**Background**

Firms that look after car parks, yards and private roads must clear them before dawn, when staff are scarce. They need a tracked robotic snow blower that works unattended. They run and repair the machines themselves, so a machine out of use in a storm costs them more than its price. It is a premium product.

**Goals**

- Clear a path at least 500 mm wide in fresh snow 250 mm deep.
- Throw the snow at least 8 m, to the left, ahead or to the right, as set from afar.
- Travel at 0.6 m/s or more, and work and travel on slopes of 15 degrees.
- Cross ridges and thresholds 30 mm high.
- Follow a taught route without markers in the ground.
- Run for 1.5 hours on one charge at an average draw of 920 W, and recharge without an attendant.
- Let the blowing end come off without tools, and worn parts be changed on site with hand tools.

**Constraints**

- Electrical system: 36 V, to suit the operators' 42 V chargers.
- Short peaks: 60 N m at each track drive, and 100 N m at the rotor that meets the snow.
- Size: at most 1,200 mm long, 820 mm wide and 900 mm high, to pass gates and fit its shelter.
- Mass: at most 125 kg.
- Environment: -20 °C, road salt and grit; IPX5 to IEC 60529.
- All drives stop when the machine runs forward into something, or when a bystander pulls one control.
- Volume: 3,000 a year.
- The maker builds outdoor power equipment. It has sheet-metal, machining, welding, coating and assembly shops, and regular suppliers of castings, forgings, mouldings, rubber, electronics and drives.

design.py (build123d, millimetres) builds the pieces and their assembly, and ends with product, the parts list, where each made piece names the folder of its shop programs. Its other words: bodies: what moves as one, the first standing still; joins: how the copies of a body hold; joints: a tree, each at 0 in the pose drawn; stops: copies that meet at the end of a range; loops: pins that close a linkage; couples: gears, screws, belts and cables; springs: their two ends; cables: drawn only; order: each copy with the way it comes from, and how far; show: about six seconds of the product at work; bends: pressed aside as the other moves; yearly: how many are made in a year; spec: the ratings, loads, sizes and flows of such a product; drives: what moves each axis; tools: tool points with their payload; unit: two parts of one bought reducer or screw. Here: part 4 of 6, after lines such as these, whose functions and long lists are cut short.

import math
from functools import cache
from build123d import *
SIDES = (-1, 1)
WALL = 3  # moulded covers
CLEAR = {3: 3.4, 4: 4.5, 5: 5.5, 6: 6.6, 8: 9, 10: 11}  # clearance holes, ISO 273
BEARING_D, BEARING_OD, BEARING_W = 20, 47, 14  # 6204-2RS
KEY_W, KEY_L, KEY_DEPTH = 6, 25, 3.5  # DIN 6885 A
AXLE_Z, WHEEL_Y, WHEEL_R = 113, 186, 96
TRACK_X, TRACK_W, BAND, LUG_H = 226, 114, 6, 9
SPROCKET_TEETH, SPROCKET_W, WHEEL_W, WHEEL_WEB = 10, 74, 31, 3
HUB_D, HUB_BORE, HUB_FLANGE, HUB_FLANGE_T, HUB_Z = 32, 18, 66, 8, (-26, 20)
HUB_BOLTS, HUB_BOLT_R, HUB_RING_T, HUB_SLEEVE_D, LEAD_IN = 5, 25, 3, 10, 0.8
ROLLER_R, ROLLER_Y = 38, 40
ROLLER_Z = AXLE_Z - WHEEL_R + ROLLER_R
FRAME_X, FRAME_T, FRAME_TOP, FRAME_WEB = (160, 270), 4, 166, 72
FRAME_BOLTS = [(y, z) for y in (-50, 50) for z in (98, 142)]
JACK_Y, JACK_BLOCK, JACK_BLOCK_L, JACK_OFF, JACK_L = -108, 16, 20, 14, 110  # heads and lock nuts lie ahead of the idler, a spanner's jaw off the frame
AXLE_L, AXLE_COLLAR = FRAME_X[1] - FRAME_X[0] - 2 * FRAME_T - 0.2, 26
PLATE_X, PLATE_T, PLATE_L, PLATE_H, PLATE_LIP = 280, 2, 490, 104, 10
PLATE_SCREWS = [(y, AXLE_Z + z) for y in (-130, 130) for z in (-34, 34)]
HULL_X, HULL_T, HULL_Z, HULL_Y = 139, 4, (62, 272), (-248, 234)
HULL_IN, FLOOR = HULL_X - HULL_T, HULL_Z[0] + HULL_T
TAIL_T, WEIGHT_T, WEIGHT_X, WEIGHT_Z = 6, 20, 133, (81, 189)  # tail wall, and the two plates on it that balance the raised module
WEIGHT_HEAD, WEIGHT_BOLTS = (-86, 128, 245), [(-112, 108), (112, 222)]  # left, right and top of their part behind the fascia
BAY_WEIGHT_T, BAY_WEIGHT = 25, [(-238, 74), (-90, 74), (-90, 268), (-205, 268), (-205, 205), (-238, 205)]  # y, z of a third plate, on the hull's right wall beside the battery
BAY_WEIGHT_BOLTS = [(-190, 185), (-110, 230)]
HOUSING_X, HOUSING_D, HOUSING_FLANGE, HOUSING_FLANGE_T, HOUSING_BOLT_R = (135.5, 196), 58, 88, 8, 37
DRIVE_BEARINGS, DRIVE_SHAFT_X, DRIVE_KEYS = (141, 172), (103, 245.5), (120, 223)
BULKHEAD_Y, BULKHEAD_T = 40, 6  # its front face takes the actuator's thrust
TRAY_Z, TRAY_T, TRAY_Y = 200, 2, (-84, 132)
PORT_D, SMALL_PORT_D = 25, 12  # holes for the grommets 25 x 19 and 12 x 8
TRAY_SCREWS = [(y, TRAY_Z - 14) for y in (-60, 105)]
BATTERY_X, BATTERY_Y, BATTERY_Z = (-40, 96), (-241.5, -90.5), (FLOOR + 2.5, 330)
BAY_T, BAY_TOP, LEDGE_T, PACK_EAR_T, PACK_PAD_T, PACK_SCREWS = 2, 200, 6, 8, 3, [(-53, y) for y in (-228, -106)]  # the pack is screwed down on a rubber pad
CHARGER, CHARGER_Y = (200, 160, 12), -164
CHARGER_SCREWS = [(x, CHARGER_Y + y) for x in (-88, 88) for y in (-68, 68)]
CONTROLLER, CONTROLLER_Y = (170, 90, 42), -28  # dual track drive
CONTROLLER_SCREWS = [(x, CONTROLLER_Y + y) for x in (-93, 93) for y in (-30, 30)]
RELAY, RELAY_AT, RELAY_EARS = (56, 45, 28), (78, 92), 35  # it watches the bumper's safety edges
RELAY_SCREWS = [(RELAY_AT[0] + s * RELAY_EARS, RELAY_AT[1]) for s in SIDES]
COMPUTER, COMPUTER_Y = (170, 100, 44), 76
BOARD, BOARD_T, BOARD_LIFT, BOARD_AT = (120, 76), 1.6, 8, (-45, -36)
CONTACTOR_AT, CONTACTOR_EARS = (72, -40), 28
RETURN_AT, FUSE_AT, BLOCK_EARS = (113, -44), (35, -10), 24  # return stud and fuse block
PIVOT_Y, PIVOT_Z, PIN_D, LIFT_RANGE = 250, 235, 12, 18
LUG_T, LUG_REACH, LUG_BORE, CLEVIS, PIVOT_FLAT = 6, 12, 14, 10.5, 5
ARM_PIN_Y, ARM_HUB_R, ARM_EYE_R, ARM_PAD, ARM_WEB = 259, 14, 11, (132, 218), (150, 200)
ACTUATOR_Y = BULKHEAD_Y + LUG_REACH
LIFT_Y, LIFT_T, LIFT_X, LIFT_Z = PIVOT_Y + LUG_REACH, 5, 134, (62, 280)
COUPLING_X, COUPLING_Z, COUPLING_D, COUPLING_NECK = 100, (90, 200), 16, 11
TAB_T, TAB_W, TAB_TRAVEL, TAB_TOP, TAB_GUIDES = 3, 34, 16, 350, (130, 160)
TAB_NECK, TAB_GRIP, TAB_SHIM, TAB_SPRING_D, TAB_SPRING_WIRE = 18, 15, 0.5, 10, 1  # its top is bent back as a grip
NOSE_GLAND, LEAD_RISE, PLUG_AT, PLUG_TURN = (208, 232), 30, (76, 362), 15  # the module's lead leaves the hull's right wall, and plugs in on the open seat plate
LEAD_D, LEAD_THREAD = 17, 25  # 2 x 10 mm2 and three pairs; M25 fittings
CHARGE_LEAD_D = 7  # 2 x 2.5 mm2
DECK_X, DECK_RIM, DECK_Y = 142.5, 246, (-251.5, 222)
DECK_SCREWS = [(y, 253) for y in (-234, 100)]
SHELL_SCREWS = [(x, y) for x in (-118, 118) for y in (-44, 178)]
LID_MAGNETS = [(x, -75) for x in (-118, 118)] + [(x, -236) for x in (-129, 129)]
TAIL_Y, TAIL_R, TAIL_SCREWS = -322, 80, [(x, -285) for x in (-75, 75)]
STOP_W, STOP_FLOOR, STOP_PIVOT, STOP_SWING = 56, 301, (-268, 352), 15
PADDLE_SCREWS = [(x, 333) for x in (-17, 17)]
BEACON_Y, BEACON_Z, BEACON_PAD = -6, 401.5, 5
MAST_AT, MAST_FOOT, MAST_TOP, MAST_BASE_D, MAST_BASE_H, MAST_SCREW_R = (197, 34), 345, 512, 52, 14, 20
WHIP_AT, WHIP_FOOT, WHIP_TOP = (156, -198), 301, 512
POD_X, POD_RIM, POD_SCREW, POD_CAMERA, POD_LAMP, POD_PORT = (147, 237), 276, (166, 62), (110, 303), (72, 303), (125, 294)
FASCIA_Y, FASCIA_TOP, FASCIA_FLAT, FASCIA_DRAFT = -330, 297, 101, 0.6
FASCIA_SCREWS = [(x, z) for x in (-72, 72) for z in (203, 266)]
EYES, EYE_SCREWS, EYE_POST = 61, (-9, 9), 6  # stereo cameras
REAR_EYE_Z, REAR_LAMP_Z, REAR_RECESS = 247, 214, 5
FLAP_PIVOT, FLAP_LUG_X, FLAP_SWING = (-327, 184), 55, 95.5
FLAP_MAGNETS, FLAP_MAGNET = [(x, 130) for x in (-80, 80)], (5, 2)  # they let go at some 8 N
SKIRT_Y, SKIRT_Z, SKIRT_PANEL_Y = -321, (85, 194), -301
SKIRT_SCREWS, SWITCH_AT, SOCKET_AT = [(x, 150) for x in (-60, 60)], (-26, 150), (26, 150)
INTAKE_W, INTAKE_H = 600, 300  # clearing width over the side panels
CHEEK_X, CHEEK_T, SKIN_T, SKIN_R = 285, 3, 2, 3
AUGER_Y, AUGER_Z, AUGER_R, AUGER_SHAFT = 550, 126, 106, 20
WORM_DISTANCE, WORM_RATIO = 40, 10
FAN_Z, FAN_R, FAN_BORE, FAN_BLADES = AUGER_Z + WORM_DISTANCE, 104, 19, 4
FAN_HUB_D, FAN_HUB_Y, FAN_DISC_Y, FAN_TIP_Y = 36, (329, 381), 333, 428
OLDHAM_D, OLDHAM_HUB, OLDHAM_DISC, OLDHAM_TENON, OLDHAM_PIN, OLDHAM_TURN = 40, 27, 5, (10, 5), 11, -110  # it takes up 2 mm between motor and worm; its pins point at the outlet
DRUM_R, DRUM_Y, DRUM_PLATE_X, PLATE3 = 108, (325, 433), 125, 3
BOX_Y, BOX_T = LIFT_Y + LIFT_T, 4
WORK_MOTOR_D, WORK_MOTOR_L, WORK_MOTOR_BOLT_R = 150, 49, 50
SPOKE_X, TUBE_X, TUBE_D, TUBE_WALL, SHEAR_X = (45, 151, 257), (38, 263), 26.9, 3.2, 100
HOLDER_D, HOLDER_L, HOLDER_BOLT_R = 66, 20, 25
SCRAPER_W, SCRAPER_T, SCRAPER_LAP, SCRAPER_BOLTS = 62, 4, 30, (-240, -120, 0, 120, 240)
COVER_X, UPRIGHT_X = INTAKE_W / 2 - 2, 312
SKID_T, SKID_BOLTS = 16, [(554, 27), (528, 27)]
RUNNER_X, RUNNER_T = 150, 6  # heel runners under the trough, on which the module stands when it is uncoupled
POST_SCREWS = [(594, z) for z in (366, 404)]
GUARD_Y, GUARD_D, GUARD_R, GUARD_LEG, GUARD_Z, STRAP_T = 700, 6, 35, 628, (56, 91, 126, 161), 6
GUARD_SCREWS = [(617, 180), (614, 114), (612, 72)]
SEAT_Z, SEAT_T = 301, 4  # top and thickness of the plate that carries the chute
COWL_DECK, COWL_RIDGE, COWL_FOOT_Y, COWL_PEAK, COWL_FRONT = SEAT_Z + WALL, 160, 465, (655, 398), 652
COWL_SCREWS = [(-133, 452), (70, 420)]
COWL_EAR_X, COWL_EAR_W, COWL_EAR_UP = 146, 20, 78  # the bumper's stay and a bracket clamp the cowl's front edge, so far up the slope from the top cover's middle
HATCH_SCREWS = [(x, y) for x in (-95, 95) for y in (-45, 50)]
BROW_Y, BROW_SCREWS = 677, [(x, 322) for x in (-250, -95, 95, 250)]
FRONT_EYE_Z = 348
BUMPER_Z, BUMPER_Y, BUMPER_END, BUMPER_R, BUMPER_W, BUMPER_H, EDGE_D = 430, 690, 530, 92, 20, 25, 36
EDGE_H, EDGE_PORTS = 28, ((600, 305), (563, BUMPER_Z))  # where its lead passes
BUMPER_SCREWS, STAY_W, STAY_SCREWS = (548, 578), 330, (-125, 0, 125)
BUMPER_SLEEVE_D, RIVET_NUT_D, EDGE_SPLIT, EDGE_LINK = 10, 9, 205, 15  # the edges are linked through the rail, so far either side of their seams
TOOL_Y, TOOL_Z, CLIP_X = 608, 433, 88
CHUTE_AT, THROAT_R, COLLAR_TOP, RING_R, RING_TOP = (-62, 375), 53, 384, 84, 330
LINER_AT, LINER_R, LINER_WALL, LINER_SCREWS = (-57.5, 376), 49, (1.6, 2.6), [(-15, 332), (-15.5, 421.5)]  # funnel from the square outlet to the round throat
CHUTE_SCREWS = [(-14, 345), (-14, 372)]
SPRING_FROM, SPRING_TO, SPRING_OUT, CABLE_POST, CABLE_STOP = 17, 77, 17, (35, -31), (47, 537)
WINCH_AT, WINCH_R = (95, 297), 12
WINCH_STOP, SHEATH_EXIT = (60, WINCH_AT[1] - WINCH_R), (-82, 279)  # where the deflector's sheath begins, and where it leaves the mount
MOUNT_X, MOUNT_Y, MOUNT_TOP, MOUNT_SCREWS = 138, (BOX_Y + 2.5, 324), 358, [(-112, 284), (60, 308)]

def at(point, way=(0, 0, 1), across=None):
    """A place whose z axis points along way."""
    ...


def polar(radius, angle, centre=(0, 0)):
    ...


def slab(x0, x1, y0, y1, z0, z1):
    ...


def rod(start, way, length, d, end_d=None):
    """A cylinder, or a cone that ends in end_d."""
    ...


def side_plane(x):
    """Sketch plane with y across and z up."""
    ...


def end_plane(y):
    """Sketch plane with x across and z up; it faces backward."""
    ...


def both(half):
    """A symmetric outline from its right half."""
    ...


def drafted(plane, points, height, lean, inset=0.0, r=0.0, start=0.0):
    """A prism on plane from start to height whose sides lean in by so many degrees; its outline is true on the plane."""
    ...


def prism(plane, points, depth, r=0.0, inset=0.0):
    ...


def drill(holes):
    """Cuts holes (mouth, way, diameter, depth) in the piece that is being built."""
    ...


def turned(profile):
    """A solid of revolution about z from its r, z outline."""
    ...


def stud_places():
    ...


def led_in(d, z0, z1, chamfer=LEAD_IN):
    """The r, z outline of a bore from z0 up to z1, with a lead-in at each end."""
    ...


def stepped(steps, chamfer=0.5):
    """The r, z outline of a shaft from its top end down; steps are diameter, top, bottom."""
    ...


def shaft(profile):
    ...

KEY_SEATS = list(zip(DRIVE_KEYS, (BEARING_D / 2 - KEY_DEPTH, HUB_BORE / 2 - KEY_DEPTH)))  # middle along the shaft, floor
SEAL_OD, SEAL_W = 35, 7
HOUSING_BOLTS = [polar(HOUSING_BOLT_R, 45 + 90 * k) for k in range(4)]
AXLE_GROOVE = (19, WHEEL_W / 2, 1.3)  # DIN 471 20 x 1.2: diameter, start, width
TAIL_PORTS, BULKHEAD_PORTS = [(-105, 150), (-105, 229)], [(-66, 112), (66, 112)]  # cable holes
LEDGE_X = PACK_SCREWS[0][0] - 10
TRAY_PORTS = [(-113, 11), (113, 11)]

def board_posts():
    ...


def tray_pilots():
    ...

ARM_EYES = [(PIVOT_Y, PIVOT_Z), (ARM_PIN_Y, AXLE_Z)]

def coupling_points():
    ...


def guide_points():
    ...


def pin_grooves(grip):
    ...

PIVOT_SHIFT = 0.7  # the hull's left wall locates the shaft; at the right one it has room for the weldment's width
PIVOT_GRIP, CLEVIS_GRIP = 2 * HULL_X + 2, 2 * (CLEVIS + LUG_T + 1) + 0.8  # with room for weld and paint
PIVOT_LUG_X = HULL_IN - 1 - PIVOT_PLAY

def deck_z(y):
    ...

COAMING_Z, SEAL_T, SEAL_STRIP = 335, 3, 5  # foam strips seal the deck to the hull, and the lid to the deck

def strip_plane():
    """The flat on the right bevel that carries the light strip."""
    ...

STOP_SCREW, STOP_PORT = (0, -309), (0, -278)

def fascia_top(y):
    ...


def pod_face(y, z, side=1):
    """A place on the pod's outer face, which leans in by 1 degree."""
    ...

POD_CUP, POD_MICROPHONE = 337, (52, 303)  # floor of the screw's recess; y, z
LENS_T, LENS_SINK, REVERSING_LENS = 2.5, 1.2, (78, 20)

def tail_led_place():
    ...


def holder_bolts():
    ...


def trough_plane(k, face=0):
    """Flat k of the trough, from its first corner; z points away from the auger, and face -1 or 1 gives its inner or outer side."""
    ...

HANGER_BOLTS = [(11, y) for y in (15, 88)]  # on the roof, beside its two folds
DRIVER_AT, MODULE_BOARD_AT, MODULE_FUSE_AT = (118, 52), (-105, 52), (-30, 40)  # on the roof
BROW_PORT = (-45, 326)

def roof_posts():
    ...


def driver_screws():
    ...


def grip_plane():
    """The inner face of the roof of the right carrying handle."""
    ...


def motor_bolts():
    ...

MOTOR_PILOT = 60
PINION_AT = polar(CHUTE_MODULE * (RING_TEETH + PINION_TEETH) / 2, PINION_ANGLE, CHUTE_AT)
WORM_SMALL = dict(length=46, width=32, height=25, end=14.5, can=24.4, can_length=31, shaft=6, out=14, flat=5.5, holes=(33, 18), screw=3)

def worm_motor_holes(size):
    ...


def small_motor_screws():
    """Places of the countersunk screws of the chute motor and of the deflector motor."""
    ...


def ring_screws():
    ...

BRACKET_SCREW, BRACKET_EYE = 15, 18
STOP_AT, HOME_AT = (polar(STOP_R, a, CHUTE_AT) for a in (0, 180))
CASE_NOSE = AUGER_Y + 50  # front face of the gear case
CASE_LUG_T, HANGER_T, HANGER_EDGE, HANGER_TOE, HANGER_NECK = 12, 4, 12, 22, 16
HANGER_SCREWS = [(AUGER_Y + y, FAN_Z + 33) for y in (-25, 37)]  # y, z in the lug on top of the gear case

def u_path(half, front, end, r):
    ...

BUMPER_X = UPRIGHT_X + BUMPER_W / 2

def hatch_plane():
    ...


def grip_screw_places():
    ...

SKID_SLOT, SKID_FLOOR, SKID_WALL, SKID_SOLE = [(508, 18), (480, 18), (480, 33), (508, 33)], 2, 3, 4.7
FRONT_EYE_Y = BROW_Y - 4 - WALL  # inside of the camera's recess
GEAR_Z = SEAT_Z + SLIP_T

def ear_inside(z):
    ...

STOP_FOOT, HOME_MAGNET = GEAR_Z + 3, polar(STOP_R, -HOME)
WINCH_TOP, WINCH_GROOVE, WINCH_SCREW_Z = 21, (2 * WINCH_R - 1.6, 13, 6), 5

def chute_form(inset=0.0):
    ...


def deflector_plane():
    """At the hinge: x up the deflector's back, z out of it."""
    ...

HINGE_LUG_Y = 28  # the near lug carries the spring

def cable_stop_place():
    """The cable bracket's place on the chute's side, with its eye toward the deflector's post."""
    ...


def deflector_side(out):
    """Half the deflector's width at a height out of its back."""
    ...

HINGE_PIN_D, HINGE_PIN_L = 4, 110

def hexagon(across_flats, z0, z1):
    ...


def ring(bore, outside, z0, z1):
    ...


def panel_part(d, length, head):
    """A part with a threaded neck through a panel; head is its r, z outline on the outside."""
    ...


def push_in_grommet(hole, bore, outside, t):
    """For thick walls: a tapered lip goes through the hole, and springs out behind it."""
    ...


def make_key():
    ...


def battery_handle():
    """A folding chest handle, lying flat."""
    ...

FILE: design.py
def make_battery():
    (x0, x1), (y0, y1), (z0, z1) = BATTERY_X, BATTERY_Y, BATTERY_Z
    with BuildPart() as pack:
        add(prism(Plane.XY.offset(z0), [(x0, y0), (x1, y0), (x1, y1), (x0, y1)], z1 - z0, 5))
        add([slab(x0 - 6, x0, -215, -175, z1 - 38, z1 - 8), Pos((x0 + x1) / 2, (y0 + y1) / 2, z1) * battery_handle()])  # its socket and handle
        add([slab(LEDGE_X, x0 + 5, y - 10, y + 10, BAY_TOP, BAY_TOP + PACK_EAR_T) for _, y in PACK_SCREWS])  # its ears, with steel sleeves
        drill([((x, y, BAY_TOP), (0, 0, 1), CLEAR[6], PACK_EAR_T) for x, y in PACK_SCREWS])
        drill([((x0 - 6, -195, z1 - 23), (1, 0, 0), 20, 9)])
    return pack.part


def make_battery_plug():
    with BuildPart() as plug:
        add(prism(side_plane(-44), both([(19, 14), (19, -14)]), 44, 4))
        add([rod((-30, 18, 0), (0, 1, 0), 36, 20, 15), rod((0, 0, 0), (1, 0, 0), 8, 20)])
    return plug.part


def eared_box(size, holes, fins, screw=5):
    """A sealed case with cooling fins, on a 3 mm foot with screw holes."""
    length, width, height = size
    with BuildPart() as case:
        add(prism(Plane.XY, both([(length / 2, width / 2), (length / 2, -width / 2)]), height, 5))
        add(prism(Plane.XY, both([(max(x for x, _ in holes) + 7, width / 2), (max(x for x, _ in holes) + 7, -width / 2)]), 3, 5))
        if fins:
            with Locations((0, 0, height)), GridLocations(10, 0, fins, 1):
                Box(5, width, 12, mode=Mode.SUBTRACT)
        drill([((x, y, 0), (0, 0, 1), CLEAR[screw], 3) for x, y in holes])
    return case.part


def make_charger():
    with BuildPart() as pad:
        add(prism(Plane.XY, both([(CHARGER[0] / 2, CHARGER[1] / 2), (CHARGER[0] / 2, -CHARGER[1] / 2)]), CHARGER[2], 12))
        drill([((x, y - CHARGER_Y, 0), (0, 0, 1), d, h) for x, y in CHARGER_SCREWS for d, h in ((CLEAR[4], CHARGER[2]), (9, 4))])
    return pad.part


def make_contactor():
    with BuildPart() as contactor:
        add([rod((0, 0, 0), (0, 0, 1), 52, 40), prism(Plane.XY, both([(9, CONTACTOR_EARS + 7), (9, -CONTACTOR_EARS - 7)]), 3, 5), *[rod((s * 10, 0, 52), (0, 0, 1), 10, 6) for s in SIDES]])
        drill([((0, s * CONTACTOR_EARS, 0), (0, 0, 1), CLEAR[5], 3) for s in SIDES])
    return contactor.part


def stud_block(height, studs):
    """An insulating block with terminal studs on top."""
    with BuildPart() as block:
        add([prism(Plane.XY, both([(10, BLOCK_EARS + 7), (10, -BLOCK_EARS - 7)]), 3, 5), prism(Plane.XY, both([(10, 17), (10, -17)]), height, 3), *[rod((0, y, height), (0, 0, 1), 12, 6) for y in studs]])
        drill([((0, s * BLOCK_EARS, 0), (0, 0, 1), CLEAR[5], 3) for s in SIDES])
    return block.part


def lens_face(radius, z):
    """A camera's bezel and domed glass, as an r, z outline."""
    return [(radius, z - 0.6), (radius - 0.6, z), (8, z), (7.5, z - 0.8), (4, z + 0.2), (1, z + 0.5)]


def make_stereo_camera():
    """Its front rests on two posts; the lenses look along +z."""
    with BuildPart() as camera:
        add(prism(Plane.XY.offset(-10), both([(44, 12), (44, -12)]), 10, 5))
        add([Pos(s * EYES / 2, 0, 0) * turned([(0, 0), (11, 0), *lens_face(11, EYE_POST + 4), (0, EYE_POST + 4.5)]) for s in SIDES])
        drill([((x, 0, 0), (0, 0, -1), CLEAR[3], 10) for x in EYE_SCREWS])
    return camera.part


def make_beacon():
    plan = both([(10, 31), (22, 16), (22, -16), (10, -31)])
    with BuildPart() as beacon:
        add([drafted(Plane.XY, plan, 8, 4), drafted(Plane.XY.offset(8), plan, 4.5, 52, 0.4), rod((0, 0, 0), (0, 0, -1), 11, 12)])
    return beacon.part


def make_mast_base():
    radius = MAST_BASE_D / 2
    with BuildPart() as base:
        add(turned([(0, 0), (radius, 0), (radius, MAST_BASE_H - 3), (radius - 2, MAST_BASE_H - 1), (14, MAST_BASE_H), (3, MAST_BASE_H), (3, MAST_BASE_H + 7), (0, MAST_BASE_H + 7)]))
        drill([((*polar(MAST_SCREW_R, 120 * k), z), (0, 0, 1), d, 20) for k in range(3) for z, d in ((0, CLEAR[3]), (MAST_BASE_H - 4, 7))])
    return base.part


def make_mast():
    top = MAST_TOP - MAST_FOOT - MAST_BASE_H
    return turned([(0, 8), (3, 8), (3, 0), (14, 0), (11, top - 88), (15.5, top - 80), (15.5, top - 63), (12.5, top - 62), (12.5, top - 1.5), (11, top), (0, top)])


def make_whip():
    top = WHIP_TOP - WHIP_FOOT
    return panel_part(8, 12, [(8, 0), (8, 52), (4.5, 58), (4, 76), (1.7, 78), (1.7, top - 12), (2.6, top - 11), (2.6, top - 1), (1.5, top)])


STOP_TOWER = STOP_PIVOT[1] - 10

def make_stop_switch():
    """The pull switch's case, with two cheeks for its lever."""
    y, z = STOP_PIVOT
    with BuildPart() as case:
        add([slab(-20, 20, -316, -260, STOP_FLOOR, STOP_FLOOR + 3), slab(-16, 16, -298, -260, STOP_FLOOR, STOP_TOWER), slab(-16, 16, y - 4, y + 4, STOP_TOWER, z), rod((-16, y, z), (1, 0, 0), 32, 8)])
        add(slab(-12, 12, y - 5, y + 5, STOP_TOWER, z + 5), mode=Mode.SUBTRACT)
        drill([((-16, y, z), (1, 0, 0), 3.1, 32), ((*STOP_SCREW, STOP_FLOOR), (0, 0, 1), CLEAR[4], 3)])
    return case.part


PADDLE_SEAT = -320.55


def make_stop_lever():
    y, z = STOP_PIVOT
    heel = (z - STOP_TOWER - 6 * math.sin(math.radians(STOP_SWING))) / math.cos(math.radians(STOP_SWING))  # meets the case when pulled
    arm = [(y + 6, z - heel), (y + 3, z + 2), (y, z + 4), (-294, 353), (-312, 343), (-318, 336), (-318, 330), (-301, STOP_TOWER), (-285, STOP_TOWER)]
    with BuildPart() as lever:
        add([*[prism(side_plane(x), arm, 4.8) for x in (-11.8, 7)], slab(-21, 21, PADDLE_SEAT, PADDLE_SEAT + 4.6, 329, 337), rod((-16, y, z), (1, 0, 0), 32, 3)])
        drill([((x, PADDLE_SEAT, h), (0, 1, 0), 3, 5) for x, h in PADDLE_SCREWS])
    return lever.part


ELBOW_OUTLET, PLUG_OUTLET, SOCKET_TOP = (34, 0, 14), (34, 0, 33), 18


def make_nose_gland():
    """A right-angle gland; its cable leaves along +x."""
    reach, _, height = ELBOW_OUTLET
    return panel_part(LEAD_THREAD, 10, [(15, 0), (15, 24), (13, 26)]).fuse(rod((0, 0, height), (1, 0, 0), reach, LEAD_D + 5))


def make_module_socket():
    return panel_part(LEAD_THREAD, 10, [(17, 0), (17, 4), (LEAD_THREAD / 2, 4), (LEAD_THREAD / 2, SOCKET_TOP)])


def make_module_plug():
    """A right-angle plug; its coupling ring screws on to the socket, and its cable leaves along +x."""
    reach, _, height = PLUG_OUTLET
    body = turned([(0, SOCKET_TOP), (LEAD_THREAD / 2, SOCKET_TOP), (LEAD_THREAD / 2, 6), (17, 6), (17, 20), (14, 21), (14, 44), (12, 46), (0, 46)])
    return body.fuse(rod((0, 0, height), (1, 0, 0), reach, LEAD_D + 5))


def make_oldham_hub():
    """It is pinned on its shaft; the disc's tenon slides in the slot across its face."""
    width, depth = OLDHAM_TENON
    with BuildPart() as hub:
        add(turned([*stepped([(OLDHAM_D, OLDHAM_HUB, 0)]), *led_in(FAN_BORE, 0, OLDHAM_HUB)]))
        add(slab(-OLDHAM_D, OLDHAM_D, -width / 2, width / 2, OLDHAM_HUB - depth, OLDHAM_HUB), mode=Mode.SUBTRACT)
        drill([((-OLDHAM_D / 2, 0, OLDHAM_PIN), (1, 0, 0), 6, OLDHAM_D)])
    return hub.part


def make_oldham_disc():
    half, depth, radius = OLDHAM_TENON[0] / 2 - 0.03, OLDHAM_TENON[1] - 0.5, OLDHAM_D / 2
    with BuildPart() as disc:
        add([slab(-radius, radius, -radius, radius, 0, OLDHAM_DISC), slab(-radius, radius, -half, half, -depth, 0), slab(-half, half, -radius, radius, OLDHAM_DISC, OLDHAM_DISC + depth)])
        Cylinder(radius, 30, mode=Mode.INTERSECT)
    return disc.part


OLDHAM_END, SHAFT_IN = FAN_HUB_Y[1] + 2 * OLDHAM_HUB + OLDHAM_DISC, OLDHAM_HUB - OLDHAM_TENON[1] - 1


def sealing_grommet(leads, hole=PORT_D, t=TAIL_T):
    """A push-in grommet that grips each of its leads (x, y, diameter) in a hole of its own."""
    with BuildPart() as part:
        add([push_in_grommet(hole, hole - 6, hole + 6, t), rod((0, 0, 2), (0, 0, -1), t + 6, hole - 5.5)])
        drill([((x, y, 2), (0, 0, -1), d, t + 6) for x, y, d in leads])
    return part.part


TAIL_LEADS = [[(0, 4.5, 4), (0, -4.5, CHARGE_LEAD_D)], [(4.5, -3, 4), (0, 5, 4), (-4.5, -3, 3)]]  # through the lower and the upper port


def make_rivet_nut():
    """As set in the rail's 2 mm wall."""
    r = RIVET_NUT_D / 2
    return turned([(3, 0), (r, 0), (r, -2), (r + 1.5, -2), (r + 1.5, -3.5), (r, -3.5), (r, -14), (3, -14)])


def make_work_motor():
    """Its face lies on z = 0."""
    radius = WORK_MOTOR_D / 2
    with BuildPart() as case:
        add(turned([(0, -WORK_MOTOR_L), (radius - 8, -WORK_MOTOR_L), (radius, -WORK_MOTOR_L + 8), (radius, 0), (MOTOR_PILOT / 2, 0), (MOTOR_PILOT / 2, PLATE3), (12.6, PLATE3),
                    (12.6, -8), (52, -8), (52, -WORK_MOTOR_L + 10), (0, -WORK_MOTOR_L + 10)]))
        drill([((x, y, 0), (0, 0, -1), 6, 7.9) for x, y in motor_bolts()])
    return case.part


def make_work_rotor():
    hub = FAN_HUB_Y[1] - DRUM_Y[0] + PLATE3
    end = hub + SHAFT_IN
    with BuildPart() as rotor:
        add(turned([(0, -WORK_MOTOR_L + 10.2), (51, -WORK_MOTOR_L + 10.2), (51, -8.2), (12.5, -8.2), (12.5, 7), (FAN_BORE / 2 - 0.01, 7), (FAN_BORE / 2 - 0.01, end - 1), (FAN_BORE / 2 - 1, end), (0, end)]))
        add(Pos(FAN_BORE / 2 - KEY_DEPTH, 0, 26) * make_key())
        drill([((*polar(-FAN_BORE, OLDHAM_TURN), hub + OLDHAM_PIN), (*polar(1, OLDHAM_TURN), 0), 6, 2 * FAN_BORE)])
    return rotor.part


WORM_R, WORM_WHEEL_R, CASE_W = 13, 26.5, 37  # pitch surfaces


def case_taps():
    return [(y - AUGER_Y, z - AUGER_Z) for y, z in HANGER_SCREWS]


def make_gear_case():
    """About the auger's axis."""
    nose = CASE_NOSE - AUGER_Y
    (back, z), (front, _) = case_taps()
    lug = [(back - HANGER_EDGE, WORM_DISTANCE), (front + HANGER_EDGE, WORM_DISTANCE), (front + HANGER_EDGE, z + HANGER_EDGE), (back - HANGER_EDGE, z + HANGER_EDGE)]
    with BuildPart() as case:
        add([rod((-24, 0, 0), (1, 0, 0), 48, 76), rod((-CASE_W, 0, 0), (1, 0, 0), 2 * CASE_W, 40), rod((0, -nose, WORM_DISTANCE), (0, 1, 0), 2 * nose, 42),
             prism(side_plane(-CASE_LUG_T / 2), lug, CASE_LUG_T, 8)])
        drill([((-14, 0, 0), (1, 0, 0), 64, 28), ((-CASE_W, 0, 0), (1, 0, 0), AUGER_SHAFT + 0.1, 2 * CASE_W), ((0, -25, WORM_DISTANCE), (0, 1, 0), 31, 50),
               ((0, -nose, WORM_DISTANCE), (0, 1, 0), FAN_BORE + 0.1, 2 * nose - 14), *[((-CASE_LUG_T / 2, *p), RIGHT, 8, CASE_LUG_T) for p in case_taps()]])
    return case.part


def make_worm_shaft():
    """Along z, in the module's own y."""
    with BuildPart() as worm:
        add(shaft(stepped([(FAN_BORE - 0.02, CASE_NOSE - 14.2, AUGER_Y + 24.8), (2 * WORM_R, AUGER_Y + 24.8, AUGER_Y - 24.8), (FAN_BORE - 0.02, AUGER_Y - 24.8, OLDHAM_END - SHAFT_IN)])))
        drill([((0, -FAN_BORE, OLDHAM_END - OLDHAM_PIN), (0, 1, 0), 6, 2 * FAN_BORE)])
    return worm.part


def make_auger_shaft():
    with BuildPart() as part:
        add(shaft(stepped([(AUGER_SHAFT, CHEEK_X - 2, 13.8), (2 * WORM_WHEEL_R, 13.8, -13.8), (AUGER_SHAFT, -13.8, 2 - CHEEK_X)], 1)))
        drill([((0, -20, s * SHEAR_X), (0, 1, 0), 6.2, 40) for s in SIDES])
    return part.part


def worm_motor(size):
    """A worm gear motor: its face on z = 0, its can toward -x."""
    end, back, half = size["end"], size["end"] - size["length"], size["width"] / 2
    with BuildPart() as motor:
        add(prism(Plane.XY, [(end, half), (back, half), (back, -half), (end, -half)], -size["height"], 3))
        add(rod((back, 0, -size["height"] / 2), (-1, 0, 0), size["can_length"], size["can"]))
        drill([((0, 0, 0), (0, 0, -1), size["shaft"] + 0.1, size["height"] - 2), *[((x, y, 0), (0, 0, -1), size["screw"], size["screw"] + 2) for x, y in worm_motor_holes(size)]])
    return motor.part


def worm_motor_shaft(size):
    return rod((0, 0, size["out"]), (0, 0, -1), size["out"] + size["height"] - 2.1, size["shaft"]) - slab(size["flat"] - size["shaft"] / 2, 9, -9, 9, 3, 20)


def safety_edge(x0, x1):
    """A length of the pressure-sensitive rubber edge on the bumper's rail."""
    inner = -BUMPER_X - BUMPER_W / 2
    with BuildPart() as edge:
        with BuildSketch(end_plane(BUMPER_END)):
            with Locations((inner - EDGE_D / 2, 0)):
                SlotOverall(EDGE_D - 0.4, EDGE_H)
            with Locations((inner - EDGE_D / 4, 0)):
                Rectangle(EDGE_D / 2, BUMPER_H - 4)
        sweep(path=u_path(BUMPER_X, BUMPER_Y, BUMPER_END, BUMPER_R))
        add(slab(x0, x1, 400, 800, -50, 50), mode=Mode.INTERSECT)
    return edge.part


def make_tube_plug():
    section = both([(BUMPER_W / 2, BUMPER_H / 2), (BUMPER_W / 2, -BUMPER_H / 2)])
    return prism(Plane.XY, section, 4, 3).fuse(prism(Plane.XY, section, -11, 1, 2))


def make_adjuster():
    """The hollow screw at the end of the cable's sheath."""
    return rod((0, 0, 6), (0, 0, -1), 16, 6).fuse(hexagon(8, -18, -10)) - rod((0, 0, 6), (0, 0, -1), 24, 2.2)


POST_L, POST_NECK_D, POST_NECK_L = 12, 7, 2.4  # the nut bears on the spacer's neck, and leaves the cable's eye free to swivel on it


def make_post_spacer():
    return ring(5.2, 9, 0, POST_L).fuse(ring(5.2, POST_NECK_D, POST_L, POST_L + POST_NECK_L))


def make_cable_eye():
    return ring(POST_NECK_D + 0.2, 11, 0, 2).fuse(rod((4.4, 0, 1), (1, 0, 0), 9, 2))


# ======== Where every copy stands. Of a pair, the left one comes first.

UP, DOWN, AHEAD, BACK, RIGHT, LEFT = (0, 0, 1), (0, 0, -1), (0, 1, 0), (0, -1, 0), (1, 0, 0), (-1, 0, 0)
HERE = [Location()]


def outward(side, x, y, z):
    """On one side, with z pointing away from the middle and y up."""
    return at((side * x, y, z), (side, 0, 0), (0, side, 0))


def inward(side, x, y, z):
    return at((side * x, y, z), (-side, 0, 0), (0, -side, 0))


def pair(place, flat=None):
    """A place on the right and its twin on the left; a flat piece of that thickness is turned over."""
    plane = Plane(place)
    origin, x, z = (Vector(-v.X, v.Y, v.Z) for v in (plane.origin, plane.x_dir, plane.z_dir))
    return [at(origin + z * flat, -z, x) if flat else at(origin, z, x), place]


def on(places, *spots):
    """Each spot (a place, or a point) taken on each of the places."""
    return [place * (spot if isinstance(spot, Location) else Pos(*spot)) for place in places for spot in spots]


def under(z, x=0.0, y=0.0):
    """A place at height z that faces down."""
    return at((x, y, z), DOWN, RIGHT)


def chute_side(x, z, side):
    point, _ = max(chute_form().find_intersection_points(Axis((x, 0, z), AHEAD)), key=lambda hit: hit[0].Y)
    return at((x, side * (point.Y + 0.05), z), (0, side, 0))


DRIVES = [outward(s, 0, WHEEL_Y, AXLE_Z) for s in SIDES]
SPROCKETS = on(DRIVES, (0, 0, TRACK_X))
IDLERS = [outward(s, TRACK_X, -WHEEL_Y, AXLE_Z) for s in SIDES]
ROAD_WHEELS = [outward(s, TRACK_X, y * ROLLER_Y, ROLLER_Z) for s in SIDES for y in SIDES]
WHEELS = IDLERS + ROAD_WHEELS
WHEEL_BEARINGS = on(WHEELS, (0, 0, -WHEEL_W / 2), (0, 0, WHEEL_WEB / 2))
TRACKS = [outward(1, s * TRACK_X, 0, AXLE_Z) for s in SIDES]
JACKS = [(s * x, s * way, d) for s in SIDES for x, way, d in ((FRAME_X[0] + FRAME_T + JACK_OFF, 1, AXLE_COLLAR), (FRAME_X[1] - FRAME_T - JACK_OFF, -1, BEARING_D))]
LIFT_EYES = [(CLEVIS + LUG_T, ACTUATOR_Y, AXLE_Z), *[(CLEVIS + LUG_T, *eye) for eye in ARM_EYES], (PIVOT_LUG_X, PIVOT_Y, PIVOT_Z)]  # their outer faces
HUB_BOLT_PLACES = on(SPROCKETS, *[polar(HUB_BOLT_R, 360 * k / HUB_BOLTS) for k in range(HUB_BOLTS)])
CLEVIS_PINS = [at((0, y, AXLE_Z), RIGHT) for y in (ACTUATOR_Y, ARM_PIN_Y)]
PIVOT = at((PIVOT_SHIFT, PIVOT_Y, PIVOT_Z), RIGHT, UP)
MASTS = pair(Pos(*MAST_AT, MAST_FOOT))
POD_CAMERAS, POD_LAMPS = pair(pod_face(*POD_CAMERA)), pair(pod_face(*POD_LAMP))
POD_GROMMET_X = DECK_X - WALL - (POD_PORT[1] - DECK_RIM) * math.tan(math.radians(0.7))
POD_GROMMETS = [at((s * POD_GROMMET_X, *POD_PORT), (-s * polar(1, 0.7)[0], 0, -polar(1, 0.7)[1]), (0, -s, 0)) for s in SIDES]
CAMERAS = [at((0, FASCIA_Y + REAR_RECESS + WALL + EYE_POST, REAR_EYE_Z), BACK, RIGHT), at((0, FRONT_EYE_Y - EYE_POST, FRONT_EYE_Z), AHEAD, RIGHT)]
SWITCH, SOCKET = (at((x, SKIRT_PANEL_Y, z), BACK) for x, z in (SWITCH_AT, SOCKET_AT))
GLAND = at((HULL_X, *NOSE_GLAND), RIGHT, AHEAD) * Rot(0, 0, LEAD_RISE)
PLUG = Pos(*PLUG_AT, SEAT_Z) * Rot(0, 0, PLUG_TURN)
TAIL_GROMMETS = [at((x, HULL_Y[0], z), BACK, RIGHT) for x, z in TAIL_PORTS]
BATTERY_PLUG = (BATTERY_X[0] - 6, -195, BATTERY_Z[1] - 23)
FAN = at((0, 0, FAN_Z), AHEAD, RIGHT)
WORK_MOTOR = FAN * Pos(0, 0, DRUM_Y[0] - PLATE3)
OLDHAM = FAN * Rot(0, 0, OLDHAM_TURN)
OLDHAM_HUBS = on([OLDHAM], (0, 0, FAN_HUB_Y[1]), at((0, 0, OLDHAM_END), DOWN, AHEAD))
AUGERS = [outward(s, 0, AUGER_Y, AUGER_Z) for s in SIDES]
FLIGHTS = [Pos(0, 0, (a + b) / 2) * Rot(0, 0, turn) for a, b in zip(SPOKE_X, SPOKE_X[1:]) for turn in (0, 180)]
HOLDERS = [inward(s, CHEEK_X, AUGER_Y, AUGER_Z) for s in SIDES]
SOLE, ROOF = trough_plane(0, 1).location, trough_plane(3, 1).location
SKID_PLACES = [outward(s, CHEEK_X + CHEEK_T, y, z) for s in SIDES for y, z in SKID_BOLTS]
SKID_SLEEVE_L = COVER_X + SKID_T / 2 + SKID_FLOOR - CHEEK_X - CHEEK_T
HOME_SENSOR_L = 25
CHUTE = Pos(*CHUTE_AT) * Rot(0, 0, 180)
FLAP_OF_CHUTE = CHUTE * deflector_plane().location
PINION_PHASE = 128
SMALL_MOTORS = [Pos(*p, SEAT_Z - SEAT_T) for p in (PINION_AT, WINCH_AT)]
CABLE_DRUM = Pos(*WINCH_AT, SEAT_Z + 0.5)
BRACKETS = [Pos(*WINCH_STOP, SEAT_Z), CHUTE * cable_stop_place()]
ADJUSTERS = on(BRACKETS, at((0, 0, BRACKET_EYE), RIGHT, AHEAD))
EYE_POST_AT = FLAP_OF_CHUTE * at((CABLE_POST[0], deflector_side(CABLE_POST[1]) + 0.05, CABLE_POST[1]), AHEAD, LEFT)
EYE_AIM, EYE_SWIVEL = -11, -50  # degrees on its post: the cable's eye points at the adjuster, and turns so far over the deflector's whole swing
CABLE_EYE = EYE_POST_AT * Pos(0, 0, POST_L) * Rot(0, 0, EYE_AIM)

PLACES = {
    # hull and running gear
    "Hull": HERE,
    "Nose wall": [end_plane(HULL_Y[1]).location],
    "Tail wall": [end_plane(HULL_Y[0] + TAIL_T).location],
    "Bulkhead": [end_plane(BULKHEAD_Y).location],
    "Battery bay": HERE,
    "Battery ledge": [Pos(0, 0, BAY_TOP - LEDGE_T)],
    "Tail weight": [end_plane(HULL_Y[0] - k * WEIGHT_T).location for k in range(2)],
    "Weight screw": [at((x, HULL_Y[0] - 2 * WEIGHT_T, z), BACK) for x, z in WEIGHT_BOLTS],
    "Weight nut": [at((x, HULL_Y[0] + TAIL_T, z), AHEAD) for x, z in WEIGHT_BOLTS],
    "Bay weight": [side_plane(HULL_IN - BAY_WEIGHT_T).location],
    "Bay weight screw": [outward(1, HULL_X, y, z) for y, z in BAY_WEIGHT_BOLTS],
    "Gearmotor": DRIVES,
    "Gearmotor output": DRIVES,
    "Bearing housing": DRIVES,
    "Housing screw": on(DRIVES, *[(x, y, HULL_X + HOUSING_FLANGE_T) for x, y in HOUSING_BOLTS]),
    "Drive shaft": DRIVES,
    "Drive bearing inner ring": on(DRIVES, *[(0, 0, z) for z in DRIVE_BEARINGS]),
    "Drive bearing outer ring": on(DRIVES, *[(0, 0, z) for z in DRIVE_BEARINGS]),
    "Shaft seal": on(DRIVES, (0, 0, HOUSING_X[1] - SEAL_W - 1)),
    "Key": on(DRIVES, *[(floor, 0, z) for z, floor in KEY_SEATS]),
    "Sprocket hub": SPROCKETS,
    "Sprocket": SPROCKETS,
    "Sprocket sleeve": on(HUB_BOLT_PLACES, (0, 0, -WHEEL_WEB / 2)),
    "Sprocket ring": on(SPROCKETS, (0, 0, WHEEL_WEB / 2)),
    "Sprocket screw": on(HUB_BOLT_PLACES, (0, 0, WHEEL_WEB / 2 + HUB_RING_T)),
    "Hub washer": on(SPROCKETS, (0, 0, HUB_Z[1])),
    "Hub screw": on(SPROCKETS, (0, 0, HUB_Z[1] + 2)),
    "Left track frame": HERE,
    "Right track frame": HERE,
    "Outer plate": pair(side_plane(FRAME_X[1] - FRAME_T).location, FRAME_T),
    "Frame spacer": [outward(s, HULL_X, y, z) for s in SIDES for y, z in FRAME_BOLTS],
    "Frame screw": [outward(s, FRAME_X[0] + FRAME_T, y, z) for s in SIDES for y, z in FRAME_BOLTS],
    "Frame nut": [inward(s, HULL_IN, y, z) for s in SIDES for y, z in FRAME_BOLTS],
    "Idler": IDLERS,
    "Road wheel": ROAD_WHEELS,
    "Wheel axle": WHEELS,
    "Wheel bearing inner ring": WHEEL_BEARINGS,
    "Wheel bearing outer ring": WHEEL_BEARINGS,
    "Axle circlip": on(WHEELS, (0, 0, AXLE_GROOVE[1] + 0.05)),
    "Axle bolt": on(WHEELS, under(FRAME_X[0] - TRACK_X), (0, 0, FRAME_X[1] - TRACK_X)),
    "Jack block": [at((x, JACK_Y, AXLE_Z), AHEAD, (way, 0, 0)) for x, way, _ in JACKS],
    "Jack screw": [at((x, d / 2 + JACK_L - WHEEL_Y, AXLE_Z), AHEAD, UP) for x, _, d in JACKS],
    "Jack nut": [at((x, JACK_Y + JACK_BLOCK_L, AXLE_Z), AHEAD, UP) for x, _, _ in JACKS],
    "Track": TRACKS,
    "Track cord": TRACKS,
    "Stud": on(TRACKS, *stud_places()),
    "Plate standoff": [outward(s, FRAME_X[1], y, z) for s in SIDES for y, z in PLATE_SCREWS],
    "Side plate": [outward(s, PLATE_X, 0, AXLE_Z) for s in SIDES],
    "Plate screw": [outward(s, PLATE_X + PLATE_T, y, z) for s in SIDES for y, z in PLATE_SCREWS],
    # lift
    "Lift lug": [at((s * CLEVIS, ACTUATOR_Y, AXLE_Z), (s, 0, 0), BACK) for s in SIDES],
    "Lift arm": pair(side_plane(CLEVIS).location, LUG_T),
    "Arm web": [end_plane(LIFT_Y - LUG_T).location],
    "Pivot lug": pair(side_plane(PIVOT_LUG_X - LUG_T).location * Pos(PIVOT_Y, PIVOT_Z), LUG_T),
    "Lift bush": [outward(s, *eye) for eye in LIFT_EYES for s in SIDES],
    "Lift plate": [end_plane(BOX_Y).location],
    "Pivot shaft": [PIVOT],
    "Clevis pin": CLEVIS_PINS,
    "Pin circlip": [p for pins, grip in ((CLEVIS_PINS, CLEVIS_GRIP), ([PIVOT], PIVOT_GRIP)) for p in on(pins, *[(0, 0, z + 0.05) for _, z, _ in pin_grooves(grip)])],
    "Lift actuator": [Pos(0, ACTUATOR_Y, AXLE_Z)],
    "Lift rod": [Pos(0, ACTUATOR_Y, AXLE_Z)],
    "Rod boot": [end_plane(HULL_Y[1]).location * Pos(0, AXLE_Z)],
    "Lock tab": [end_plane(LIFT_Y).location * Pos(s * COUPLING_X, 0) for s in SIDES],
    "Tab shim": [at((x, LIFT_Y - TAB_T, z), BACK) for x, z in guide_points()],
    "Tab spring": [at((x, LIFT_Y - TAB_T - TAB_SHIM, z), BACK) for x, z in guide_points()],
    "Tab screw": [at((x, LIFT_Y, z), BACK) for x, z in guide_points()],
    # electrics of the core
    "Charging receiver": [Pos(0, CHARGER_Y, HULL_Z[0] - CHARGER[2])],
    "Receiver screw": [under(HULL_Z[0] - CHARGER[2] + 4, x, y) for x, y in CHARGER_SCREWS],
    "Track controller": [Pos(0, CONTROLLER_Y, FLOOR)],
    "Edge relay": [Pos(*RELAY_AT, FLOOR)],
    "Controller screw": [Pos(x, y, FLOOR + 3) for x, y in CONTROLLER_SCREWS + RELAY_SCREWS],
    "Tray": HERE,
    "Tray screw": [outward(s, HULL_X, y, z) for s in SIDES for y, z in TRAY_SCREWS],
    "Computer": [Pos(0, COMPUTER_Y, TRAY_Z + TRAY_T)],
    "Contactor": [Pos(*CONTACTOR_AT, TRAY_Z + TRAY_T)],
    "Return stud": [Pos(*RETURN_AT, TRAY_Z + TRAY_T)],
    "Charge fuse": [Pos(*FUSE_AT, TRAY_Z + TRAY_T)],
    "Tray grommet": [Pos(x, y, TRAY_Z + TRAY_T) for x, y in TRAY_PORTS],
    "Tail grommet": TAIL_GROMMETS[:1],
    "Fascia grommet": TAIL_GROMMETS[1:],
    "Bulkhead grommet": [at((x, BULKHEAD_Y, z), AHEAD) for x, z in BULKHEAD_PORTS],
    "Case screw": [Pos(x, y, TRAY_Z + TRAY_T + 3) for x, y in tray_pilots()] + on([ROOF], *[(x, y, 3) for x, y in driver_screws()]),
    "Board standoff": [Pos(x, y, TRAY_Z) for x, y in board_posts()] + on([ROOF], *[(x, y, -SKIN_T) for x, y in roof_posts()]),
    "Power board": [Pos(*BOARD_AT, TRAY_Z + BOARD_LIFT)],
    "Module board": on([ROOF], (*MODULE_BOARD_AT, BOARD_LIFT - SKIN_T)),
    "Board screw": [Pos(x, y, TRAY_Z + BOARD_LIFT + BOARD_T) for x, y in board_posts()] + on([ROOF], *[(x, y, BOARD_LIFT + BOARD_T - SKIN_T) for x, y in roof_posts()]),
    "Battery pad": [Pos(sum(BATTERY_X) / 2, sum(BATTERY_Y) / 2, FLOOR)],
    "Battery": HERE,
    "Pack screw": [Pos(x, y, BAY_TOP + PACK_EAR_T) for x, y in PACK_SCREWS],
    "Battery plug": [Pos(*BATTERY_PLUG)],
    "Nose gland": [GLAND],
    "Gland nut": on([GLAND], under(-HULL_T)) + on([PLUG], under(-SEAT_T)),
    # covers of the core
    "Deck seal": [Pos(0, 0, HULL_Z[1])],
    "Deck": HERE,
    "Lid seal": [Pos(0, 0, COAMING_Z)],
    "Left pod grommet": POD_GROMMETS[:1],
    "Right pod grommet": POD_GROMMETS[1:],
    "Top shell": HERE,
    "Shell screw": [under(deck_z(y) - 3.6, x, y) for x, y in SHELL_SCREWS],
    "Battery lid": HERE,
    "Lid magnet": [Pos(x, y, deck_z(y) + z) for z in (-1, 2) for x, y in LID_MAGNETS],
    "Beacon": [Pos(0, BEACON_Y, BEACON_Z)],
    "Lamp nut": [under(BEACON_Z - BEACON_PAD, 0, BEACON_Y), *on(POD_LAMPS, under(-WALL))],
    "Light strip": pair(strip_plane().location, 1.5),
    "Left rail": HERE,
    "Right rail": HERE,
    "Rail screw": [outward(s, DECK_X + WALL + 0.3, y, z) for s in SIDES for y, z in DECK_SCREWS],
    "Whip antenna": [Pos(*WHIP_AT, WHIP_FOOT)],
    "Whip nut": [under(WHIP_FOOT - WALL, *WHIP_AT)],
    "Left pod": HERE,
    "Right pod": HERE,
    "Pod screw": pair(Pos(*POD_SCREW, POD_CUP)),
    "Side camera": POD_CAMERAS,
    "Side lamp": POD_LAMPS,
    "Panel nut": on([*POD_CAMERAS, SOCKET], under(-WALL)),
    "Mast base": MASTS,
    "Mast screw": on(MASTS, *[(*polar(MAST_SCREW_R, 120 * k), MAST_BASE_H - 4) for k in range(3)]),
    "Mast": on(MASTS, (0, 0, MAST_BASE_H)),
    "Skirt standoff": [at((x, HULL_Y[0], z), BACK) for x, z in SKIRT_SCREWS],
    "Tail skirt": HERE,
    "Skirt screw": [at((x, SKIRT_PANEL_Y, z), BACK) for x, z in SKIRT_SCREWS],
    "Main switch": [SWITCH],
    "Switch nut": on([SWITCH], under(-WALL)),
    "Charge socket": [SOCKET],
    "Service flap": HERE,
    "Flap pin": [outward(s, FLAP_LUG_X - 7, *FLAP_PIVOT) for s in SIDES],
    "Flap magnet": [at((x, SKIRT_Y, z), way) for way in (AHEAD, BACK) for x, z in FLAP_MAGNETS],
    "Fascia standoff": [at((x, HULL_Y[0], z), BACK) for x, z in FASCIA_SCREWS],
    "Fascia": HERE,
    "Fascia screw": [at((x, FASCIA_Y, z), BACK) for x, z in FASCIA_SCREWS],
    "Left tail lens": HERE,
    "Right tail lens": HERE,
    "Reversing lens": [end_plane(FASCIA_Y + REAR_RECESS).location * Pos(0, REAR_LAMP_Z)],
    "Lamp module": [*pair(tail_led_place()), end_plane(FASCIA_Y + REAR_RECESS + WALL).location * Pos(0, REAR_LAMP_Z), *pair(at((160, BROW_Y - WALL, 352.5), AHEAD, RIGHT))],
    "Stereo camera": CAMERAS,
    "Camera screw": on(CAMERAS, *[under(-10, x) for x in EYE_SCREWS]),
    "Tail cap": HERE,
    "Cap screw": [under(fascia_top(y) - WALL - 0.05, x, y) for x, y in TAIL_SCREWS],
    "Stop switch": HERE,
    "Stop lever": HERE,
    "Stop screw": [Pos(*STOP_SCREW, STOP_FLOOR + 3)],
    "Stop paddle": HERE,
    "Paddle screw": [at((x, PADDLE_SEAT - 2.7, z), BACK) for x, z in PADDLE_SCREWS],
    # snow module
    "Trough": HERE,
    "Cheek": pair(side_plane(CHEEK_X).location, CHEEK_T),
    "Hood": HERE,
    "Heel runner": [side_plane(s * RUNNER_X).location for s in SIDES],
    "Grip plate": pair(grip_plane().location, PLATE3),
    "Cowl bracket": [Pos(s * COWL_EAR_X, 0) for s in SIDES],
    "Drum front": [end_plane(DRUM_Y[1] + PLATE3).location],
    "Drum": [end_plane(DRUM_Y[1]).location * Pos(0, FAN_Z)],
    "Drum back": [end_plane(DRUM_Y[0]).location],
    "Motor box": HERE,
    "Seat plate": HERE,
    "Coupling pin": [at((x, BOX_Y + BOX_T, z), BACK) for x, z in coupling_points()],
    "Outlet liner": HERE,
    "Liner screw": [Pos(x, y, SEAT_Z) for x, y in LINER_SCREWS],
    "Module socket": [PLUG],
    "Module plug": [PLUG],
    "Work motor": [WORK_MOTOR],
    "Work rotor": [WORK_MOTOR],
    "Motor screw": on([WORK_MOTOR], *[(x, y, PLATE3) for x, y in motor_bolts()]),
    "Impeller hub": [FAN],
    "Impeller disc": on([FAN], (0, 0, FAN_DISC_Y)),
    "Impeller blade": on([FAN], *[Rot(0, 0, 45 + 360 * k / FAN_BLADES) * Pos(0, 0, FAN_DISC_Y + PLATE3) for k in range(FAN_BLADES)]),
    "Oldham hub": OLDHAM_HUBS,
    "Oldham disc": on(OLDHAM_HUBS[:1], (0, 0, OLDHAM_HUB)),
    "Impeller pin": on(OLDHAM_HUBS, at((-OLDHAM_D / 2, 0, OLDHAM_PIN), RIGHT)),
    "Gear case": [Pos(0, AUGER_Y, AUGER_Z)],
    "Worm shaft": [OLDHAM],
    "Auger shaft": AUGERS[1:],
    "Auger tube": AUGERS,
    "Auger spoke": on(AUGERS, *[(0, 0, z) for z in SPOKE_X]),
    "Right-hand flight": on(AUGERS[:1], *FLIGHTS),
    "Left-hand flight": on(AUGERS[1:], *FLIGHTS),
    "Shear bolt": on(AUGERS, at((0, TUBE_D / 2, SHEAR_X), AHEAD)),
    "Shear nut": on(AUGERS, at((0, -TUBE_D / 2, SHEAR_X), BACK)),
    "Bearing holder": HOLDERS,
    "Auger bush": on(HOLDERS, (0, 0, HOLDER_L)),

    "Holder screw": on(HOLDERS, *[under(-CHEEK_T, x, y) for x, y in holder_bolts()]),
    "Hanger": HERE,
    "Hanger screw": [at((-CASE_LUG_T / 2 - HANGER_T, *p), LEFT) for p in HANGER_SCREWS],
    "Hanger bolt": on([ROOF], *[under(-SKIN_T - HANGER_T, x, y) for x, y in HANGER_BOLTS]),
    "Hanger nut": on([ROOF], *HANGER_BOLTS),
    "Scraper": [SOLE],
    "Scraper bolt": on([SOLE], *[under(-SKIN_T, x, SCRAPER_LAP / 2) for x in SCRAPER_BOLTS]),
    "Scraper nut": on([SOLE], *[(x, SCRAPER_LAP / 2, SCRAPER_T) for x in SCRAPER_BOLTS]),
    "Guard rod": [Pos(0, 0, z) for z in GUARD_Z],
    "Guard strap": pair(side_plane(CHEEK_X - STRAP_T).location, STRAP_T),
    "Guard screw": [outward(s, COVER_X, y, z) for s in SIDES for y, z in GUARD_SCREWS],
    "Left side cover": HERE,
    "Right side cover": HERE,
    "Upright screw": [inward(s, CHEEK_X, y, z) for s in SIDES for y, z in POST_SCREWS],
    "Side panel": pair(side_plane(COVER_X).location, INTAKE_W / 2 - COVER_X),
    "Upright panel": pair(side_plane(UPRIGHT_X).location, 2),
    "Left skid": [outward(-1, COVER_X + SKID_T / 2, 0, 0)],
    "Right skid": [side_plane(COVER_X + SKID_T / 2).location],
    "Skid sleeve": SKID_PLACES,
    "Skid washer": on(SKID_PLACES, (0, 0, SKID_SLEEVE_L)),
    "Skid bolt": on(SKID_PLACES, (0, 0, SKID_SLEEVE_L + 1.6)),
    "Skid nut": [inward(s, CHEEK_X, y, z) for s in SIDES for y, z in SKID_BOLTS],
    "Blower driver": on([ROOF], DRIVER_AT),
    "Module fuse": on([ROOF], MODULE_FUSE_AT),
    "Brow grommet": [at((BROW_PORT[0], COWL_FRONT, BROW_PORT[1]), AHEAD)],
    "Cheek grommet": [outward(s, CHEEK_X + CHEEK_T, *EDGE_PORTS[0]) for s in SIDES],
    "Brow": HERE,
    "Brow screw": [at((x, COWL_FRONT - SKIN_T, z), BACK) for x, z in BROW_SCREWS],
    "Headlamp lens": pair(end_plane(BROW_Y + LENS_T).location, LENS_T),
    "Cowl": HERE,
    "Grip washer": grip_screw_places(),
    "Grip screw": on(grip_screw_places(), (0, 0, 1.2)),
    "Top cover": [hatch_plane().location],
    "Cover screw": on([hatch_plane().location], *[under(-WALL, x, y) for x, y in HATCH_SCREWS]),
    "Tool clip": [side_plane(s * CLIP_X).location * Pos(TOOL_Y, TOOL_Z) for s in SIDES],
    "Clean-out tool": [Pos(0, TOOL_Y, TOOL_Z)],
    "Bumper rail": [Pos(0, 0, BUMPER_Z)],
    "Rivet nut": [inward(s, UPRIGHT_X, y, BUMPER_Z) for s in SIDES for y in BUMPER_SCREWS],
    "Bumper sleeve": [outward(s, CHEEK_X + CHEEK_T, y, BUMPER_Z) for s in SIDES for y in BUMPER_SCREWS],
    "Bumper screw": [inward(s, CHEEK_X, y, BUMPER_Z) for s in SIDES for y in BUMPER_SCREWS],
    "Tube plug": [at((s * BUMPER_X, BUMPER_END, BUMPER_Z), BACK, RIGHT) for s in SIDES],
    "Bumper stay": HERE,
    "Stay screw": [at((x, BUMPER_Y - BUMPER_W / 2 - SKIN_T, BUMPER_Z), BACK) for x in STAY_SCREWS],
    "Ear screw": on([hatch_plane().location], *[(s * COWL_EAR_X, COWL_EAR_UP, SKIN_T) for s in SIDES]),
    "Middle safety edge": [Pos(0, 0, BUMPER_Z)],
    "Corner safety edge": [Pos(0, 0, BUMPER_Z) * Rot(0, turn, 0) for turn in (180, 0)],
    "Mount cover": HERE,
    "Seat screw": [Pos(x, y, COWL_DECK) for x, y in COWL_SCREWS + ring_screws() + MOUNT_SCREWS] + on(BRACKETS[:1], (-BRACKET_SCREW, 0, 2)),
    # chute
    "Chute motor": SMALL_MOTORS[:1],
    "Chute motor shaft": on(SMALL_MOTORS[:1], Rot(0, 0, PINION_PHASE)),
    "Chute motor screw": [Pos(x, y, SEAT_Z - 0.1) for x, y in small_motor_screws()[0]],
    "Chute pinion": [Pos(*PINION_AT, GEAR_Z) * Rot(0, 0, PINION_PHASE)],
    "Slip ring": [Pos(*CHUTE_AT, SEAT_Z)],
    "Stop pin": [Pos(*STOP_AT, SEAT_Z - SEAT_T - 2)],
    "Home sensor": [under(STOP_FOOT - 2, *HOME_AT)],
    "Sensor nut": [under(SEAT_Z - SEAT_T, *HOME_AT)],
    "Home magnet": on([CHUTE], (*HOME_MAGNET, STOP_FOOT)),
    "Chute collar": [CHUTE],
    "Ring guard": [Pos(*CHUTE_AT)],
    "Chute": [CHUTE],
    "Chute screw": on([CHUTE], *[chute_side(x, z, s) for s in SIDES for x, z in CHUTE_SCREWS]),
    "Chute nut": on([CHUTE], *[at((x, s * (ear_inside(z) - 0.04), z), (0, -s, 0)) for s in SIDES for x, z in CHUTE_SCREWS]),
    "Deflector": [FLAP_OF_CHUTE],
    "Hinge pin": on([FLAP_OF_CHUTE], at((0, -HINGE_PIN_L / 2, 0), AHEAD)),
    "Deflector spring": on([FLAP_OF_CHUTE], at((SPRING_FROM + 0.15, HINGE_LUG_Y, SPRING_OUT), RIGHT)),
    "Deflector motor": SMALL_MOTORS[1:],
    "Deflector motor shaft": SMALL_MOTORS[1:],
    "Deflector motor screw": [Pos(x, y, SEAT_Z - 0.1) for x, y in small_motor_screws()[1]],
    "Cable drum": [CABLE_DRUM],
    "Drum set screw": on([CABLE_DRUM], at((WORM_SMALL["flat"] - WORM_SMALL["shaft"] / 2 + 10, 0, WINCH_SCREW_Z), RIGHT)),
    "Cable bracket": BRACKETS,
    "Bracket screw": on(BRACKETS[1:], under(-WALL - 0.1, -BRACKET_SCREW)),
    "Bracket nut": on(BRACKETS[1:], (-BRACKET_SCREW, 0, 2)),
    "Cable adjuster": ADJUSTERS,
    "Adjuster nut": on(ADJUSTERS, (0, 0, 0), under(-2)),
    "Post screw": on([EYE_POST_AT], under(-WALL - 0.1)),
    "Post spacer": [EYE_POST_AT],
    "Cable eye": [CABLE_EYE],
    "Post nut": on([EYE_POST_AT], (0, 0, POST_L + POST_NECK_L)),
}
